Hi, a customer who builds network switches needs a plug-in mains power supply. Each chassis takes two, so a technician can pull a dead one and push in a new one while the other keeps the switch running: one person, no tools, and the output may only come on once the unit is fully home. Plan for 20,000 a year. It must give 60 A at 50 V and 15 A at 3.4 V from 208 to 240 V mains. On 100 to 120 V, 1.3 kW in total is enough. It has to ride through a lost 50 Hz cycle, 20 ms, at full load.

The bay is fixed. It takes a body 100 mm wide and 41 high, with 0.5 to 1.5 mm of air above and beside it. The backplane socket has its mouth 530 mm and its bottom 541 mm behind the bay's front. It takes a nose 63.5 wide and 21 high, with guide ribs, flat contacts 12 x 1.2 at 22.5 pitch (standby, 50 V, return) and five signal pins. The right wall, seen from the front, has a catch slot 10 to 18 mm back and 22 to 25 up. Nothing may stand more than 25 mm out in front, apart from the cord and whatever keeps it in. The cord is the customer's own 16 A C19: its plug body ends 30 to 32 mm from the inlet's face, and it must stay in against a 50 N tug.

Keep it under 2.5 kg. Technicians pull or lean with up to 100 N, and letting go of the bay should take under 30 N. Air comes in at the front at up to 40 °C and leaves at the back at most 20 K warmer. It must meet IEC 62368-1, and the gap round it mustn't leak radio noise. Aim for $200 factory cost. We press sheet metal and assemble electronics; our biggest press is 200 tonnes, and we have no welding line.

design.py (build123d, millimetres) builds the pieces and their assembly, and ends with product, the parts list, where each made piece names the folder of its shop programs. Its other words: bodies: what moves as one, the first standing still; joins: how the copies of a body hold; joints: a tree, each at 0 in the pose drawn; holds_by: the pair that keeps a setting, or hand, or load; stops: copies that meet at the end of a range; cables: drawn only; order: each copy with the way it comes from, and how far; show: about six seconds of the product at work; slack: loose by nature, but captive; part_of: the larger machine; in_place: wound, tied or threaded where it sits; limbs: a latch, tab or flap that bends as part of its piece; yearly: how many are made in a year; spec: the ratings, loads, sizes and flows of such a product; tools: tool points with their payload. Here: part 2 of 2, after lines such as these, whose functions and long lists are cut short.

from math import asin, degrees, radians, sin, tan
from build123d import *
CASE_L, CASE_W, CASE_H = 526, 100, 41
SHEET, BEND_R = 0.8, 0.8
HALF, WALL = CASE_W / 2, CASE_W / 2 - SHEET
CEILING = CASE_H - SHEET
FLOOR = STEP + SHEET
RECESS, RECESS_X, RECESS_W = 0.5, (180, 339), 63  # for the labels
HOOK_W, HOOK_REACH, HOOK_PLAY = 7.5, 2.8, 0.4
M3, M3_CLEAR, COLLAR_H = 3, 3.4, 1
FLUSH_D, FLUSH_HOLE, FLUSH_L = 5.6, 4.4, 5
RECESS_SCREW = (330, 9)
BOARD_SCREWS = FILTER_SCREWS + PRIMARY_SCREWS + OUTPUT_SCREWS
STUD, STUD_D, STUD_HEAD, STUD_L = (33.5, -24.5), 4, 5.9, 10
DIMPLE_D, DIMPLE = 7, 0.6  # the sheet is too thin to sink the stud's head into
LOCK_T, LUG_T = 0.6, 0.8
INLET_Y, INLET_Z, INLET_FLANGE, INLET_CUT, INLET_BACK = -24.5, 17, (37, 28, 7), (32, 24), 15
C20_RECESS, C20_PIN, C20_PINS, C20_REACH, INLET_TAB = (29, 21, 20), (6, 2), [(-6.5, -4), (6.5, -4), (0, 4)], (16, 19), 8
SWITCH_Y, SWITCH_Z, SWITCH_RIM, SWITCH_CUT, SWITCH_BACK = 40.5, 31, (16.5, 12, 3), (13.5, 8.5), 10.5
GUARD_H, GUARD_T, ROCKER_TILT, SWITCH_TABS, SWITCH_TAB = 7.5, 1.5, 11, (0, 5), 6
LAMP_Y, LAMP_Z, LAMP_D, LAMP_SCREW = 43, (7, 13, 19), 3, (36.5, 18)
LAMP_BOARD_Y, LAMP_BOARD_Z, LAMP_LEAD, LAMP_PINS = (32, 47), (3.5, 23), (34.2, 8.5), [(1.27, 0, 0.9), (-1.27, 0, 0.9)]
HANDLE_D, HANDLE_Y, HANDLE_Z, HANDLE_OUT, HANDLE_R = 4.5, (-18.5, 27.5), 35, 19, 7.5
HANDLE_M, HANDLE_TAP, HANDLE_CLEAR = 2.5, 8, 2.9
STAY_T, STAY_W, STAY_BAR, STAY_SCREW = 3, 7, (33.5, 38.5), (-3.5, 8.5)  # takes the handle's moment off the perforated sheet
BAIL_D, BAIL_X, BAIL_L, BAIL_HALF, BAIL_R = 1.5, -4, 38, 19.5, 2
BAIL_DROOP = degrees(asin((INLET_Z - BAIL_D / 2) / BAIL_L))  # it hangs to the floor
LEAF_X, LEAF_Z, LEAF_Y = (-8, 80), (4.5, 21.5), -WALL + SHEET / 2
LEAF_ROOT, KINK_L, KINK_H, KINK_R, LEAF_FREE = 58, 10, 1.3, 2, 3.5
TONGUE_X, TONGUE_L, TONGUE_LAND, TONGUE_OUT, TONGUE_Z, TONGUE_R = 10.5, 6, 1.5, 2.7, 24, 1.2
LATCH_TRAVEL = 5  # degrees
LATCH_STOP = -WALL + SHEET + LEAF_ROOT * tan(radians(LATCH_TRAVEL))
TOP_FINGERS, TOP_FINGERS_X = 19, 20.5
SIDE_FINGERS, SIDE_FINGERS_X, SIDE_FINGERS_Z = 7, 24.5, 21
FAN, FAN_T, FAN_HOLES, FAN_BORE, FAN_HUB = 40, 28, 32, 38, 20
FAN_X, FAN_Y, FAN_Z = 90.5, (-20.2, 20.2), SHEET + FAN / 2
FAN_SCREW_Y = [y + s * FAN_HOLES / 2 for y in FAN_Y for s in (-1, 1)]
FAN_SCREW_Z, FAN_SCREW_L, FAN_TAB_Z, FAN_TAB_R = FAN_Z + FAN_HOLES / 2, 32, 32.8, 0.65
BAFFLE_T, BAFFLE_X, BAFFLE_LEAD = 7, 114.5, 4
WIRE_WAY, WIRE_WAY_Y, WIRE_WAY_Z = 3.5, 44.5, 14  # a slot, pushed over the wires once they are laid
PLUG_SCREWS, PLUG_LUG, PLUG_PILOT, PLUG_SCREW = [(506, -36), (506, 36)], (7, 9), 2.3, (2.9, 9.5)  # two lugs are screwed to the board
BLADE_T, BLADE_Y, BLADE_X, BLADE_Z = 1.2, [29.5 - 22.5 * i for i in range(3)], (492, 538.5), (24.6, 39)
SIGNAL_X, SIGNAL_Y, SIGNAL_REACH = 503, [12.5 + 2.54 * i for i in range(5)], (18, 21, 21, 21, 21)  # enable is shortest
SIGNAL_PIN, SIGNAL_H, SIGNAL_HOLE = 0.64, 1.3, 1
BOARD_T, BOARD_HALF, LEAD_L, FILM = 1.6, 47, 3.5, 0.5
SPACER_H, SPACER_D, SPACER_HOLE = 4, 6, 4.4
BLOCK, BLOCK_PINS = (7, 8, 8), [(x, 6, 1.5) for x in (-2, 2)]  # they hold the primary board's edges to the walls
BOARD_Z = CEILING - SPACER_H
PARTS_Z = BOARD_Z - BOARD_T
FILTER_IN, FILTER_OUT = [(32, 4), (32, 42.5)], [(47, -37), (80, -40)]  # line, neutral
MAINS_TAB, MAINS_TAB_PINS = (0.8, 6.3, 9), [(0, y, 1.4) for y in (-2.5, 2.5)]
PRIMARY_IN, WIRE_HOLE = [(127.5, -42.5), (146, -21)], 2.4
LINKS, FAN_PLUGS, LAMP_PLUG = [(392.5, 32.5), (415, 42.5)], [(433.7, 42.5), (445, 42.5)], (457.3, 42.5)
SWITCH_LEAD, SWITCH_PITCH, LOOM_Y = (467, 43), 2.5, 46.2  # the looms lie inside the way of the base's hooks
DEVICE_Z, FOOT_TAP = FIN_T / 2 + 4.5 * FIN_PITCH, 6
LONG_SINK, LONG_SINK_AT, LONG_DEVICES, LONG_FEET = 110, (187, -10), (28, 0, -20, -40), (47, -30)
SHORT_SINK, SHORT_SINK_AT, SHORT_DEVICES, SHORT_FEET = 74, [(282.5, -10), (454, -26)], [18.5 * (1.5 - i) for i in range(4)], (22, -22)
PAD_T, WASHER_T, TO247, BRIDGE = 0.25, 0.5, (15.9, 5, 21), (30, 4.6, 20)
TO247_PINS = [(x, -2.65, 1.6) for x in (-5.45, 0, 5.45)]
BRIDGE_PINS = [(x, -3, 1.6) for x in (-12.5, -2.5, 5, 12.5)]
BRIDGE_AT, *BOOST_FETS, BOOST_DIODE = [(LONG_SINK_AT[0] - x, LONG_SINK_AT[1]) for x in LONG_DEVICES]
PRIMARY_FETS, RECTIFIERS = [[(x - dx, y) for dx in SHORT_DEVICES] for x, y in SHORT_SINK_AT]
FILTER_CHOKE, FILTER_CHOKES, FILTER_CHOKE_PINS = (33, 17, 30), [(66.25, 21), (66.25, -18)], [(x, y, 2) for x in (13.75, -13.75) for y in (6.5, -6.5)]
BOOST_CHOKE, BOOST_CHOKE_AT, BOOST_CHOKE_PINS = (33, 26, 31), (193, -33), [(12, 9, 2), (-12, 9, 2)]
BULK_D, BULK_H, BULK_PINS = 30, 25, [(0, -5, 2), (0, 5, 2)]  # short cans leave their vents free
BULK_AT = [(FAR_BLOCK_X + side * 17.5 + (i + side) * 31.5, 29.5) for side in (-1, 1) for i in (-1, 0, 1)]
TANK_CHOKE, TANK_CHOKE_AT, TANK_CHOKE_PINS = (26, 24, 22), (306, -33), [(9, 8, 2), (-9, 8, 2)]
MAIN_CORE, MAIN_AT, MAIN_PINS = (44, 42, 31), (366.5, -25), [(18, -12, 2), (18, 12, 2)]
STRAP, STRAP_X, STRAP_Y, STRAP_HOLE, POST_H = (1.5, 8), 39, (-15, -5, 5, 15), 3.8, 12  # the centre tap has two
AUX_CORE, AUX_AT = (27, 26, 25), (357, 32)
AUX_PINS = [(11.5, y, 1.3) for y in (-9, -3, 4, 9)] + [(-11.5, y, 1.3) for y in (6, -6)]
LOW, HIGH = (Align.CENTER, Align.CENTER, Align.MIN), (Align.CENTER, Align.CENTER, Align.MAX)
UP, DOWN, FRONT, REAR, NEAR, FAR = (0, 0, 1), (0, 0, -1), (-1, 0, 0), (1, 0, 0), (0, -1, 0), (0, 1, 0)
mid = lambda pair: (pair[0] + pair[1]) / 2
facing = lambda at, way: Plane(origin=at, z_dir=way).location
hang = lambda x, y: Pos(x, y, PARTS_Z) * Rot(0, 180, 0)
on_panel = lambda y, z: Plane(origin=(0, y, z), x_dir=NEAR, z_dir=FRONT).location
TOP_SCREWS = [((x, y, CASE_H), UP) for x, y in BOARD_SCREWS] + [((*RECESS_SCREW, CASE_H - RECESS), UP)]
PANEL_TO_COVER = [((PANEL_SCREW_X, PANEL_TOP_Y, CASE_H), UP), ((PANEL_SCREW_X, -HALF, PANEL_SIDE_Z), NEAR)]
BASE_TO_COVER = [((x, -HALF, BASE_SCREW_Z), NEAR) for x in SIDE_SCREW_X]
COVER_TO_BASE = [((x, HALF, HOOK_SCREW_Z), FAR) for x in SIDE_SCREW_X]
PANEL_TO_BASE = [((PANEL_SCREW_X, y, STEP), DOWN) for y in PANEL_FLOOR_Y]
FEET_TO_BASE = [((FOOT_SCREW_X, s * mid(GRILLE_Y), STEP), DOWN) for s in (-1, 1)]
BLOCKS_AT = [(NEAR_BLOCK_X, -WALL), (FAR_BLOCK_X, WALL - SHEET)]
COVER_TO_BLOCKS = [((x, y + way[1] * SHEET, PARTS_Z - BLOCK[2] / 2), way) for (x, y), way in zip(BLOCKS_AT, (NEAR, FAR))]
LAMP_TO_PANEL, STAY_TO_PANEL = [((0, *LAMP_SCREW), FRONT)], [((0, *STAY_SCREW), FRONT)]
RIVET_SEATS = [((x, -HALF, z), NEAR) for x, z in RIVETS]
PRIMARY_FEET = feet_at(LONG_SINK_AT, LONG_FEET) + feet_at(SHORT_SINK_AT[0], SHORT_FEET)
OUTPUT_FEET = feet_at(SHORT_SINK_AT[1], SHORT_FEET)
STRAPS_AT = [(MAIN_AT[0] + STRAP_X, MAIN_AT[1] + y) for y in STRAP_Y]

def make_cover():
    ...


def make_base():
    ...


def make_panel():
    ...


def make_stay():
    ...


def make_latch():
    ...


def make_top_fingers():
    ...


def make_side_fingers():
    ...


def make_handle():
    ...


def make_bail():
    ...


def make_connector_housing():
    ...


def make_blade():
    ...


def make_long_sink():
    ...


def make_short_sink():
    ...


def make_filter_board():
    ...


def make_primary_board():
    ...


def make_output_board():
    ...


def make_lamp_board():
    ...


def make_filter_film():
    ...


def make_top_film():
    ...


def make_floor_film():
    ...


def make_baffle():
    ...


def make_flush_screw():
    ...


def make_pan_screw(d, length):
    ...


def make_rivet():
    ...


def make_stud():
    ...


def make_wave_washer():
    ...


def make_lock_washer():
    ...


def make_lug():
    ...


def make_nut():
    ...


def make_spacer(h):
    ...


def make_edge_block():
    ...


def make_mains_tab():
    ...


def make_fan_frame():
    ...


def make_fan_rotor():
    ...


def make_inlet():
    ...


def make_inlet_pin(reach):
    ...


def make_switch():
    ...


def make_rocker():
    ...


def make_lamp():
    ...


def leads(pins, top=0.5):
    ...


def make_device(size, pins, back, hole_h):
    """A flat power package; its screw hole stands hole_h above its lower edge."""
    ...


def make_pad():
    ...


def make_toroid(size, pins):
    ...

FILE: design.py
def make_wound_core(size, pins):
    length, width, height = size
    with BuildPart() as part:
        Box(length, width, 2, align=LOW)  # bobbin
        with Locations((0, 0, height / 2 + 0.5)):
            Box(length - 2, width, 0.65 * height)  # ferrite
            Box(0.6 * length, 0.75 * width, height - 1)  # winding
        fillet(part.edges().filter_by(Axis.X).group_by(Axis.Z)[-1], 0.15 * height)
        leads(pins)
    return part.part

def make_transformer():
    with BuildPart() as transformer:
        add(make_wound_core(MAIN_CORE, MAIN_PINS))
        with BuildSketch(Plane.XY.offset(POST_H)):  # the secondary's foils end in pliant straps with eyes
            with Locations([(-STRAP_X, y) for y in STRAP_Y]):
                SlotCenterPoint((STRAP_X / 2, 0), (0, 0), STRAP[1])
                Circle(STRAP_HOLE / 2, mode=Mode.SUBTRACT)
        extrude(amount=STRAP[0])
    return transformer.part


def make_bulk_capacitor():
    with BuildPart() as capacitor:
        Cylinder(BULK_D / 2, BULK_H, align=LOW)
        fillet(capacitor.edges().filter_by(GeomType.CIRCLE), 1)
        leads(BULK_PINS)
    return capacitor.part


def make_signal_header():
    with BuildPart() as header:
        with Locations((-3, mid((SIGNAL_Y[0], SIGNAL_Y[-1])), 0)):
            Box(2.5, len(SIGNAL_Y) * 2.54, 2 * SIGNAL_H, align=LOW)
        for y, reach in zip(SIGNAL_Y, SIGNAL_REACH):
            with Locations((SIGNAL_PIN / 2, y, SIGNAL_H + SIGNAL_PIN / 2)):
                Box(SIGNAL_PIN, SIGNAL_PIN, SIGNAL_H + LEAD_L, align=(Align.MAX, Align.CENTER, Align.MAX))
                Box(reach, SIGNAL_PIN, SIGNAL_PIN, align=(Align.MAX, Align.CENTER, Align.MAX))
    return header.part


if __name__ == "__main__":
    flush_screw, spacer, device_screw, foot_screw = make_flush_screw(), make_spacer(SPACER_H), make_pan_screw(M3, 10), make_pan_screw(M3, 6)
    fan_screw, handle_screw, rivet = make_pan_screw(M3, FAN_SCREW_L), make_pan_screw(HANDLE_M, 8), make_rivet()
    fan_frame, fan_rotor, baffle, blade, lamp = make_fan_frame(), make_fan_rotor(), make_baffle(), make_blade(), make_lamp()
    edge_block, mains_tab, post, strap_screw, plug_screw = make_edge_block(), make_mains_tab(), make_spacer(POST_H), make_pan_screw(M3, 8), make_pan_screw(*PLUG_SCREW)
    short_sink, pad, wave_washer, to247 = make_short_sink(), make_pad(), make_wave_washer(), make_device(TO247, TO247_PINS, PAD_T, 14.7)
    filter_choke, bulk_capacitor, line_pin = make_toroid(FILTER_CHOKE, FILTER_CHOKE_PINS), make_bulk_capacitor(), make_inlet_pin(C20_REACH[0])
    boards = Pos(0, 0, BOARD_Z) * Rot(180, 0, 0)
    inlet, switch = on_panel(INLET_Y, INLET_Z), on_panel(SWITCH_Y, SWITCH_Z)
    fans = [Pos(FAN_X, y, FAN_Z) * Rot(0, 90, 0) for y in FAN_Y]
    earth = Pos(*STUD, CEILING - DIMPLE) * Rot(180, 0, -90)
    lamp_face = SHEET + SPACER_H
    padded = BOOST_FETS + [BOOST_DIODE] + PRIMARY_FETS + RECTIFIERS
    device_seats = [hang(*at) * facing((0, -depth, DEVICE_Z), NEAR) for at, depth in [(BRIDGE_AT, BRIDGE[1])] + [(at, PAD_T + TO247[1]) for at in padded]]
    strap_seats = [hang(*at) * Pos(0, 0, POST_H + STRAP[0]) for at in STRAPS_AT]
    assembly = Compound(children=[
        Location() * make_cover(),  # Cover-1
        Location() * make_base(),  # Base-1
        Location() * make_panel(),  # Front panel-1
        Location() * make_latch(),  # Latch-1
        *[facing(*seat) * rivet for seat in RIVET_SEATS],  # Rivet
        Pos(TOP_FINGERS_X, 0, CASE_H) * make_top_fingers(),  # Top EMI fingers-1
        Pos(SIDE_FINGERS_X, HALF, SIDE_FINGERS_Z) * Rot(-90, 0, 0) * make_side_fingers(),  # Side EMI fingers-1
        Pos(0, 0, HANDLE_Z) * make_handle(),  # Handle-1
        Pos(SHEET, 0, 0) * make_stay(),  # Handle stay-1
        *[facing((SHEET + STAY_T, y, HANDLE_Z), REAR) * handle_screw for y in HANDLE_Y],  # Handle screw
        Pos(BAIL_X, INLET_Y, INLET_Z) * Rot(0, -BAIL_DROOP, 0) * make_bail(),  # Cord bail-1
        inlet * make_inlet(),  # Inlet-1
        *[inlet * Pos(at) * line_pin for at in C20_PINS[:2]],  # Line pin
        inlet * Pos(C20_PINS[2]) * make_inlet_pin(C20_REACH[1]),  # Earth pin-1
        switch * make_switch(),  # Standby switch-1

        switch * Pos(0, 0, SWITCH_RIM[2] - 1) * Rot(0, -ROCKER_TILT, 0) * make_rocker(),  # Rocker-1
        Plane(origin=(lamp_face + BOARD_T, 0, 0), x_dir=FAR, z_dir=FRONT).location * make_lamp_board(),  # Lamp board-1
        *[Pos(lamp_face, 0, 0) * on_panel(LAMP_Y, z) * lamp for z in LAMP_Z[1:]],  # Green lamp
        Pos(lamp_face, 0, 0) * on_panel(LAMP_Y, LAMP_Z[0]) * lamp,  # Fault lamp-1
        Pos(*STUD, CASE_H) * make_stud(),  # Earth stud-1
        earth * make_lock_washer(),  # Toothed washer-1
        earth * Pos(0, 0, LOCK_T) * make_lug(),  # Earth lug-1
        earth * Pos(0, 0, LOCK_T + LUG_T) * make_nut(),  # Earth nut-1
        *[place * fan_frame for place in fans],  # Fan
        *[place * fan_rotor for place in fans],  # Fan rotor
        *[facing((FAN_X - SHEET, y, FAN_SCREW_Z), FRONT) * fan_screw for y in FAN_SCREW_Y],  # Fan screw
        *[Pos(BAFFLE_X, 0, 0) * Rot(90, turn, 0) * baffle for turn in (-90, 90)],  # Air baffle
        Pos(0, 0, CEILING - FILM) * make_filter_film(),  # Filter film-1
        Pos(0, 0, CEILING - RECESS - FILM) * make_top_film(),  # Top film-1
        Pos(0, 0, FLOOR) * make_floor_film(),  # Floor film-1
        boards * make_filter_board(),  # Filter board-1
        boards * make_primary_board(),  # Primary board-1
        boards * make_output_board(),  # Output board-1
        *[Pos(x, y, BOARD_Z) * spacer for x, y in BOARD_SCREWS],  # Spacer
        facing((lamp_face, *LAMP_SCREW), FRONT) * spacer,  # Spacer-12
        Pos(*RECESS_SCREW, BOARD_Z) * make_spacer(SPACER_H - RECESS),  # Short spacer-1
        *[facing(*seat) * flush_screw for seat in TOP_SCREWS + PANEL_TO_COVER + LAMP_TO_PANEL + BASE_TO_COVER + COVER_TO_BASE + PANEL_TO_BASE + STAY_TO_PANEL + FEET_TO_BASE + COVER_TO_BLOCKS],  # Flush screw
        *[hang(*at) * Rot(0, 0, turn) * edge_block for at, turn in zip(BLOCKS_AT, (0, 180))],  # Edge block
        *[hang(*at) * mains_tab for at in FILTER_OUT],  # Mains tab
        *[hang(*at) * filter_choke for at in FILTER_CHOKES],  # Filter choke
        hang(*LONG_SINK_AT) * make_long_sink(),  # Long heat sink-1
        *[hang(*at) * short_sink for at in SHORT_SINK_AT],  # Short heat sink
        *[Pos(x, y, BOARD_Z) * foot_screw for x, y in PRIMARY_FEET + OUTPUT_FEET],  # Sink screw
        *[hang(*at) * pad for at in padded],  # Thermal pad
        hang(*BRIDGE_AT) * make_device(BRIDGE, BRIDGE_PINS, 0, 11),  # Bridge rectifier-1
        *[hang(*at) * to247 for at in BOOST_FETS + PRIMARY_FETS[:2]],  # Power MOSFET
        hang(*BOOST_DIODE) * to247,  # Boost diode-1
        *[hang(*at) * to247 for at in PRIMARY_FETS[2:]],  # Auxiliary MOSFET
        *[hang(*at) * to247 for at in RECTIFIERS],  # Rectifier MOSFET
        *[seat * wave_washer for seat in device_seats + strap_seats],  # Wave washer
        *[seat * Pos(0, 0, WASHER_T) * device_screw for seat in device_seats],  # Device screw
        hang(*BOOST_CHOKE_AT) * make_toroid(BOOST_CHOKE, BOOST_CHOKE_PINS),  # Boost choke-1
        *[hang(*at) * bulk_capacitor for at in BULK_AT],  # Bulk capacitor
        hang(*TANK_CHOKE_AT) * make_wound_core(TANK_CHOKE, TANK_CHOKE_PINS),  # Resonant choke-1
        hang(*MAIN_AT) * make_transformer(),  # Main transformer-1
        *[hang(*at) * post for at in STRAPS_AT],  # Strap post
        *[seat * Pos(0, 0, WASHER_T) * strap_screw for seat in strap_seats],  # Strap screw
        hang(*AUX_AT) * make_wound_core(AUX_CORE, AUX_PINS),  # Auxiliary transformer-1
        *[Pos(0, y, 0) * blade for y in BLADE_Y],  # Blade
        hang(SIGNAL_X, 0) * make_signal_header(),  # Signal header-1
        Location() * make_connector_housing(),  # Connector housing-1
        *[Pos(*at, BOARD_Z) * plug_screw for at in PLUG_SCREWS],  # Connector screw
    ])

copies = lambda name, first, last=None: [f"{name}-{i}" for i in range(first, (last or first) + 1)]
made = lambda folder, material, finish, **more: {"folder": folder, "material": material, "finish": finish, **more}
bought = lambda name, material, finish, grams, **more: {"bought": name, "material": material, "finish": finish, "grams": grams, **more}
thread = lambda male, d, pitch, z0, z1: [{"male": male, "d": d, "pitch": pitch, "from": [0, 0, z0], "to": [0, 0, z1]}]
put = lambda names, way=None, travel=45: {"put": [names] if isinstance(names, str) else names, **({"from": way, "travel": travel} if way else {})}
wire = lambda d, colour, *stops: {"d": d, "finish": colour + " plastic", "through": [["case", at, way] for at, way in stops]}
STEEL, ZINC = "galvanised steel DX51D", "zinc steel"
INLET = "IEC 60320 C20 appliance inlet 16 A 250 V, snap-in, with eyes for a cord bail"
ROCKER = "rocker switch with guards, cut-out 13.5 x 8.5, 1-pole, 3 A"
CORE, FAN_CORES = 1.3, ("black", "red", "yellow", "blue")  # 300 V wire with a wall of 0.4, since it passes the primary side
LINK_CORES = {2.5 * (i - 4): colour for i, colour in enumerate(["yellow"] * 3 + ["black"] * 3 + ["white", "grey", "violet"])}
FAN_UNIT = "fan 40 x 28 12 V 15 W 30 CFM 900 Pa, four wires"


def sink_steps(sink, devices, pads, *screws):
    return [put(sink), put(pads, NEAR, 10), put(devices, NEAR, 10), *[put(copies(name, *screws), NEAR, 15) for name in ("Wave washer", "Device screw")]]


def inlet_lead(k):
    return (INLET_BACK + INLET_TAB, INLET_Y - C20_PINS[k][0], INLET_Z + C20_PINS[k][1]), REAR


def wall_run(y, z, *xs):
    return [((x, y, z), REAR) for x in xs]


def loom(d, colours, *stops):
    """Cores side by side: one above the other along the wall, in a row at the plugs."""
    beside = lambda way, k: Vector(UP if way == REAR else REAR) * d * (k - (len(colours) - 1) / 2)
    return [wire(d, colour, *[(tuple(Vector(at) + beside(way, k)), way) for at, way in stops]) for k, colour in enumerate(colours)]


product = {
    "name": "Hot-swap 3 kW AC power supply",
    "yearly": 20000,
    "part_of": "switch chassis",
    "pieces": {
        "Cover": made("cover", STEEL, ZINC),
        "Base": made("base", STEEL, ZINC),
        "Front panel": made("panel", STEEL, ZINC),
        "Latch": made("latch", "stainless steel 420", "stainless steel"),
        "Top EMI fingers": made("top_fingers", "stainless spring steel 301", "stainless steel", flexible=True),
        "Side EMI fingers": made("side_fingers", "stainless spring steel 301", "stainless steel", flexible=True),
        "Handle": made("handle", "mild steel S235", "nickel"),
        "Handle stay": made("stay", STEEL, ZINC),
        "Cord bail": made("bail", "stainless spring steel 301", "stainless steel"),
        "Connector housing": made("connector_housing", "PBT-GF30 V0", "black plastic"),
        "Blade": made("blade", "copper", "silver"),
        "Long heat sink": made("long_sink", "aluminium 6063-T6", "aluminium"),
        "Short heat sink": made("short_sink", "aluminium 6063-T6", "aluminium"),
        "Filter board": made("filter_board", "FR4", "green"),
        "Primary board": made("primary_board", "FR4", "green"),
        "Output board": made("output_board", "FR4", "green"),
        "Lamp board": made("lamp_board", "FR4", "green"),
        "Filter film": made("filter_film", "PC V0", "white plastic"),
        "Top film": made("top_film", "PC V0", "white plastic"),
        "Floor film": made("floor_film", "PC V0", "white plastic"),
        "Air baffle": made("baffle", "foam", "dark grey foam"),  # flame-retardant EPDM sponge to UL 94 V0
        "Flush screw": bought("countersunk screw M3 x 5, undercut head 5.6 x 0.6, cross recess, locking patch", "steel", ZINC, 0.3, threads=thread(True, M3, 0.5, -0.6, -FLUSH_L)),
        "Device screw": {"bought": "ISO7045 M3x10"},
        "Wave washer": {"bought": "DIN137 M3"},
        "Fan screw": {"bought": "ISO7045 M3x32"},  # this and the other machine screws have a locking patch
        "Sink screw": {"bought": "ISO7045 M3x6"},
        "Strap screw": {"bought": "ISO7045 M3x8"},
        "Connector screw": {"bought": "TAPPING 2.9x9.5"},
        "Handle screw": {"bought": "ISO7045 M2.5x8"},
        "Rivet": bought("countersunk solid rivet 2.5 x 4", "steel", ZINC, 0.2, set=True),
        "Earth stud": bought("self-clinching stud M4 x 10 for sheet from 0.5, head 5.9 x 0.6", "steel", ZINC, 1, threads=thread(True, STUD_D, 0.7, -DIMPLE - SHEET, -STUD_L)),
        "Toothed washer": bought("toothed lock washer DIN 6797 J 4.3", "spring steel", ZINC, 0.14),
        "Earth lug": bought("crimp ring terminal M4, bare, 1.5-2.5 mm2", "copper, tinned", "tin", 0.7),
        "Earth nut": {"bought": "ISO4032 M4"},
        "Spacer": bought("solder-in spacer M3 x 4, tinned steel", "steel", "tin", 0.7, threads=thread(False, M3, 0.5, SPACER_H, -1.4)),
        "Short spacer": bought("solder-in spacer M3 x 3.5, tinned steel", "steel", "tin", 0.6, threads=thread(False, M3, 0.5, SPACER_H - RECESS, -1.4)),
        "Strap post": bought("solder-in terminal post M3 x 12, tinned brass, 70 A", "brass", "tin", 2.3, threads=thread(False, M3, 0.5, POST_H, -1.4)),
        "Edge block": bought("solder-in right-angle screw block M3, tinned brass", "brass", "tin", 3.4,
                             threads=[{"male": False, "d": M3, "pitch": 0.5, "from": [0, 0, BLOCK[2] / 2], "to": [0, BLOCK[1], BLOCK[2] / 2]}]),
        "Mains tab": bought("solder-in quick-connect tab 6.3 x 0.8, 20 A", "brass", "tin", 0.5),
        "Inlet": bought(INLET, "PA6 V0", "black plastic", 12),
        "Line pin": bought(INLET, "brass", "nickel", 2),
        "Earth pin": bought(INLET, "brass", "nickel", 2),
        "Standby switch": bought(ROCKER, "PA6 V0", "black plastic", 2),
        "Rocker": bought(ROCKER, "PA6 V0", "black plastic", 0.5),
        "Green lamp": {"bought": "LED 3", "finish": "green plastic"},
        "Fault lamp": {"bought": "LED 3", "finish": "orange plastic"},
        "Fan": bought(FAN_UNIT, "PBT-GF30 V0", "black plastic", 35),
        "Fan rotor": bought(FAN_UNIT, "PBT-GF30 V0", "black plastic", 15),
        "Thermal pad": bought("insulating thermal pad for TO-247, 0.25 thick, 4 kV", "silicone", "grey rubber", 0.2),
        "Bridge rectifier": bought("bridge rectifier GBJ 600 V 35 A, loss 22 W", "epoxy", "black plastic", 7),  # set on heat-sink paste, which is not drawn
        "Power MOSFET": bought("MOSFET TO-247 650 V 24 mOhm, loss 11 W", "epoxy", "black plastic", 6),
        "Boost diode": bought("SiC Schottky diode TO-247 650 V 2 x 15 A, loss 12 W", "epoxy", "black plastic", 6),
        "Auxiliary MOSFET": bought("MOSFET TO-247 900 V 0.3 Ohm, loss 2 W", "epoxy", "black plastic", 6),
        "Rectifier MOSFET": bought("MOSFET TO-247 150 V 5 mOhm, loss 6 W", "epoxy", "black plastic", 6),
        "Filter choke": bought("common-mode choke 2 x 1.4 mH 20 A, loss 3 W", "ferrite and copper", "copper", 42),
        "Boost choke": bought("toroidal boost choke 200 uH 20 A, loss 14 W", "powder core and copper", "copper", 90),
        "Resonant choke": bought("litz-wire choke PQ26 6 uH 22 A, loss 5 W", "ferrite and copper", "yellow plastic", 45),
        "Main transformer": bought("resonant transformer on two E42/20 cores, lying, 12:3:3 turns 30 uH 4 kV, loss 22 W", "ferrite and copper", "yellow plastic", 200),
        "Auxiliary transformer": bought("flyback transformer PQ26 250 uH 12 V 8 A and 15 V 4 kV, loss 3 W", "ferrite and copper", "yellow plastic", 45),
        "Bulk capacitor": bought("snap-in electrolytic capacitor 330 uF 450 V 105 C, 30 x 25", "aluminium", "#1c2b4a plastic", 26),
        "Signal header": bought("right-angle pin header 1 x 5, 2.54 pitch, long pins, one short", "brass", "gold", 0.6),
    },
    "bodies": {"case": ["Cover-1"], "bail": ["Cord bail-1"], "rocker": ["Rocker-1"], "near rotor": ["Fan rotor-1"], "far rotor": ["Fan rotor-2"]},
    "joins": [
        *[[copy, "Latch-1", "stake"] for copy in copies("Rivet", 1, 2)],
        ["Earth stud-1", "Cover-1", "press"],  # clinched: the sheet flows into its ribs and groove
        ["Top EMI fingers-1", "Cover-1", "snap"], ["Side EMI fingers-1", "Base-1", "snap"],
        ["Inlet-1", "Front panel-1", "snap"], ["Standby switch-1", "Front panel-1", "snap"],
        ["Filter film-1", "Cover-1", "glue"], ["Top film-1", "Cover-1", "glue"], ["Floor film-1", "Base-1", "glue"],
        ["Air baffle-1", "Fan-1", "glue"], ["Air baffle-2", "Fan-2", "glue"],
        *[[copy, "Lamp board-1", "solder"] for copy in copies("Green lamp", 1, 2) + ["Fault lamp-1", "Spacer-12"]],
        *[[copy, "Filter board-1", "solder"] for copy in copies("Spacer", 1, 3) + copies("Filter choke", 1, 2) + copies("Mains tab", 1, 2)],
        *[[copy, "Primary board-1", "solder"] for copy in copies("Spacer", 4, 6) + copies("Power MOSFET", 1, 4) + copies("Auxiliary MOSFET", 1, 2) + copies("Bulk capacitor", 1, 6)
          + copies("Edge block", 1, 2) + ["Short spacer-1", "Bridge rectifier-1", "Boost diode-1", "Boost choke-1", "Resonant choke-1", "Main transformer-1", "Auxiliary transformer-1"]],
        *[[copy, "Output board-1", "solder"] for copy in copies("Spacer", 7, 11) + copies("Rectifier MOSFET", 1, 4) + copies("Blade", 1, 3) + copies("Strap post", 1, 4) + ["Signal header-1"]],
        *[[copy, "Filter board-1", "glue"] for copy in copies("Filter choke", 1, 2)],  # the heavy parts hang, and are bedded in silicone
        *[[copy, "Primary board-1", "glue"] for copy in copies("Bulk capacitor", 1, 6) + ["Boost choke-1", "Resonant choke-1", "Main transformer-1", "Auxiliary transformer-1"]],
    ],
    "joints": [
        {"name": "bail", "type": "hinge", "on": "case", "moves": "bail", "at": [BAIL_X, INLET_Y, INLET_Z], "axis": FAR, "slack": True},
        {"name": "rocker", "type": "hinge", "on": "case", "moves": "rocker", "at": [1 - SWITCH_RIM[2], SWITCH_Y, SWITCH_Z], "axis": UP, "range": [0, 2 * ROCKER_TILT], "holds_by": ["Rocker-1", "Standby switch-1"]},  # by the switch's own spring
        *[{"name": f"{side} fan", "type": "hinge", "on": "case", "moves": f"{side} rotor", "at": [FAN_X, y, FAN_Z], "axis": REAR} for side, y in zip(("near", "far"), FAN_Y)],
    ],
    "limbs": [{"name": "latch", "of": "Latch-1", "box": [[LEAF_X[0] - 1, -HALF - TONGUE_OUT - 1, 0], [LEAF_ROOT, LATCH_STOP, CASE_H]],
               "at": [LEAF_ROOT, LEAF_Y, mid(LEAF_Z)], "axis": DOWN, "range": [0, LATCH_TRAVEL]}],
    "stops": [{"joint": "latch", "at": LATCH_TRAVEL, "between": ["latch", "Front panel-1"]}],

    "cables": [  # without their plug housings, ties and the sleeved receptacles on the tabs
        wire(3, "brown", inlet_lead(0), ((FILTER_IN[0][0], -8, 16), FAR), ((*FILTER_IN[0], PARTS_Z), UP)),
        wire(3, "blue", inlet_lead(1), ((36, -14, 7), FAR), ((FILTER_IN[1][0], 28, 7), FAR), ((*FILTER_IN[1], PARTS_Z), UP)),
        wire(3, "#9ab52a", inlet_lead(2), ((30, -14, 25), FAR), ((STUD[0], -5, 32), UP), ((STUD[0], STUD[1] + 12, CEILING - DIMPLE - LOCK_T - 2), NEAR)),
        wire(3, "brown", ((*FILTER_OUT[0], PARTS_Z - MAINS_TAB[2]), DOWN), *wall_run(-38, 16, 62), *wall_run(-WIRE_WAY_Y, 16, 92, 118), ((*PRIMARY_IN[0], PARTS_Z), UP)),
        wire(3, "blue", ((*FILTER_OUT[1], PARTS_Z - MAINS_TAB[2]), DOWN), *wall_run(-WIRE_WAY_Y, 19.5, 94, 118), ((126, -34, 16), FAR), *wall_run(-21, 14, 136), ((*PRIMARY_IN[1], PARTS_Z), UP)),
        *[wire(1.6, colour, ((LINKS[0][0], LINKS[0][1] - off, PARTS_Z - 7), DOWN), *wall_run(37, 15 + 0.7 * off, 400), ((LINKS[1][0] - off, LINKS[1][1], PARTS_Z - 7), UP)) for off, colour in LINK_CORES.items()],
        *loom(CORE, FAN_CORES, ((FAN_X + FAN_T, -2, 5), REAR), ((126, 20, 5), FAR), *wall_run(LOOM_Y, 5, 142, 280, 420), ((*FAN_PLUGS[0], PARTS_Z - 6), UP)),
        *loom(CORE, FAN_CORES, ((FAN_X + FAN_T, 38, 10.5), REAR), *wall_run(LOOM_Y, 10.5, 142, 280, 432), ((*FAN_PLUGS[1], PARTS_Z - 6), UP)),
        *loom(CORE, ("red", "orange", "green", "grey"), ((SHEET + SPACER_H + BOARD_T, *LAMP_LEAD), REAR), *wall_run(WIRE_WAY_Y, 17.3, 40, BAFFLE_X), *wall_run(LOOM_Y, 17.3, 136, 280, 445), ((*LAMP_PLUG, PARTS_Z - 6), UP)),
        *[wire(CORE, "white", ((SWITCH_BACK + SWITCH_TAB, SWITCH_Y - tab, SWITCH_Z), REAR), *wall_run(WIRE_WAY_Y, 21.5 + s * CORE / 2, 42, BAFFLE_X),
               *wall_run(LOOM_Y, 21.5 + s * CORE / 2, 136, 280, 455), ((SWITCH_LEAD[0] + s * SWITCH_PITCH / 2, SWITCH_LEAD[1], PARTS_Z), UP))
          for tab, s in zip(SWITCH_TABS, (1, -1))],
    ],
    "order": [
        {"group": "boost sink", "steps": sink_steps("Long heat sink-1", ["Bridge rectifier-1", "Boost diode-1"] + copies("Power MOSFET", 1, 2), copies("Thermal pad", 1, 3), 1, 4)},
        {"group": "bridge sink", "steps": sink_steps("Short heat sink-1", copies("Power MOSFET", 3, 4) + copies("Auxiliary MOSFET", 1, 2), copies("Thermal pad", 4, 7), 5, 8)},
        {"group": "rectifier sink", "steps": sink_steps("Short heat sink-2", copies("Rectifier MOSFET", 1, 4), copies("Thermal pad", 8, 11), 9, 12)},
        {"group": "filter", "steps": [put("Filter board-1"), put(copies("Spacer", 1, 3), UP), put(copies("Filter choke", 1, 2) + copies("Mains tab", 1, 2), DOWN)]},
        {"group": "connector", "steps": [put("Connector housing-1"), put(copies("Blade", 1, 3) + ["Signal header-1"], FRONT)]},  # soldered once it is screwed to the board
        {"group": "output", "steps": [
            put("Output board-1"), put(copies("Spacer", 7, 11), UP), put("@rectifier sink", DOWN), put(copies("Sink screw", 5, 6), UP),
            put(copies("Strap post", 1, 4), DOWN), put("@connector", DOWN), put(copies("Connector screw", 1, 2), UP)]},
        {"group": "converter", "steps": [
            put("Primary board-1"), put(copies("Spacer", 4, 6) + ["Short spacer-1"], UP), put("@boost sink", DOWN), put("@bridge sink", DOWN), put(copies("Sink screw", 1, 4), UP),
            put(copies("Bulk capacitor", 1, 6) + copies("Edge block", 1, 2) + ["Boost choke-1", "Resonant choke-1", "Main transformer-1", "Auxiliary transformer-1"], DOWN)]},
        {"group": "lamps", "steps": [put("Lamp board-1"), put(copies("Green lamp", 1, 2) + ["Fault lamp-1", "Spacer-12"], FRONT)]},
        {"group": "front", "steps": [
            put("Front panel-1"), put("Handle stay-1", REAR), put("Flush screw-24", FRONT), put("Handle-1", FRONT), put(copies("Handle screw", 1, 2), REAR),
            put("@lamps", REAR), put("Flush screw-15", FRONT),
            put(["Inlet-1", "Line pin-1", "Line pin-2", "Earth pin-1"], FRONT), put(["Standby switch-1", "Rocker-1"], FRONT)]},
        {"group": "lined base", "steps": [put("Base-1"), put("Floor film-1", UP)]},
        put("Cover-1"), put("Earth stud-1", UP), put("Latch-1", FAR, 110), put(copies("Rivet", 1, 2), NEAR),
        *[put([f"Fan-{i}", f"Fan rotor-{i}"], DOWN) for i in (1, 2)], put(copies("Fan screw", 1, 4), FRONT, 130), put(["Filter film-1", "Top film-1"], DOWN),
        put("Toothed washer-1", DOWN), put("Earth lug-1", DOWN), put("Earth nut-1", DOWN),
        put("@filter", DOWN), put("@output", DOWN), put("@converter", DOWN), put(copies("Flush screw", 1, 12), UP), put("Flush screw-27", NEAR), put("Flush screw-28", FAR),
        put(copies("Wave washer", 13, 16), DOWN), put(copies("Strap screw", 1, 4), DOWN),
        put("@front", FRONT), put("Flush screw-13", UP), put("Flush screw-14", NEAR),
        put(copies("Air baffle", 1, 2), DOWN),  # over the wires, which are plugged in by now
        {"put": ["@lined base"], "path": [[HOOK_W, 0, 0], [0, 0, -45]]},
        put(copies("Flush screw", 16, 18), NEAR), put(copies("Flush screw", 19, 21), FAR), put(copies("Flush screw", 22, 23) + copies("Flush screw", 25, 26), DOWN),
        put("Top EMI fingers-1", UP), put("Side EMI fingers-1", FAR), {"put": ["Cord bail-1"], "in_place": "opened"},  # its legs are sprung apart into the eyes
    ],
    "show": [
        {"move": {"bail": 65}, "seconds": 0.9}, {"move": {"bail": BAIL_DROOP}, "seconds": 0.5}, {"move": {"rocker": 2 * ROCKER_TILT}, "seconds": 0.4},
        {"light": True, "seconds": 0.4}, {"move": {"near fan": 2160, "far fan": 2160}, "seconds": 2, "steady": True},
        {"move": {"rocker": 0}, "seconds": 0.4}, {"light": False, "seconds": 0.2},
        {"move": {"latch": LATCH_TRAVEL}, "seconds": 0.5}, {"move": {"latch": 0, "bail": 0}, "seconds": 0.7},
    ],
    "spec": {
        "size": [559, CASE_W, CASE_H], "grams": 2270, "volts": 230, "watts": 3051,  # the size leaves out bail, fingers and tongue
        "mates": [["Inlet-1", "C20"], ["Fan-1", "fan 40"]],
        "swap": {"pull": FRONT, "grip": "Handle-1", "release": "latch", "tools": False},
        "air": {"in": FRONT, "watts": 200, "rise": 20, "inlet": 40},
        "amps": {"Blade-1": 15, "Blade-2": 60, "Blade-3": 75},
        "live": {"Long heat sink-1": 325, "Short heat sink-1": 325},
        "loads": [{"on": "Handle-1", "newtons": 100, "way": way} for way in (FRONT, DOWN)],
    },
}
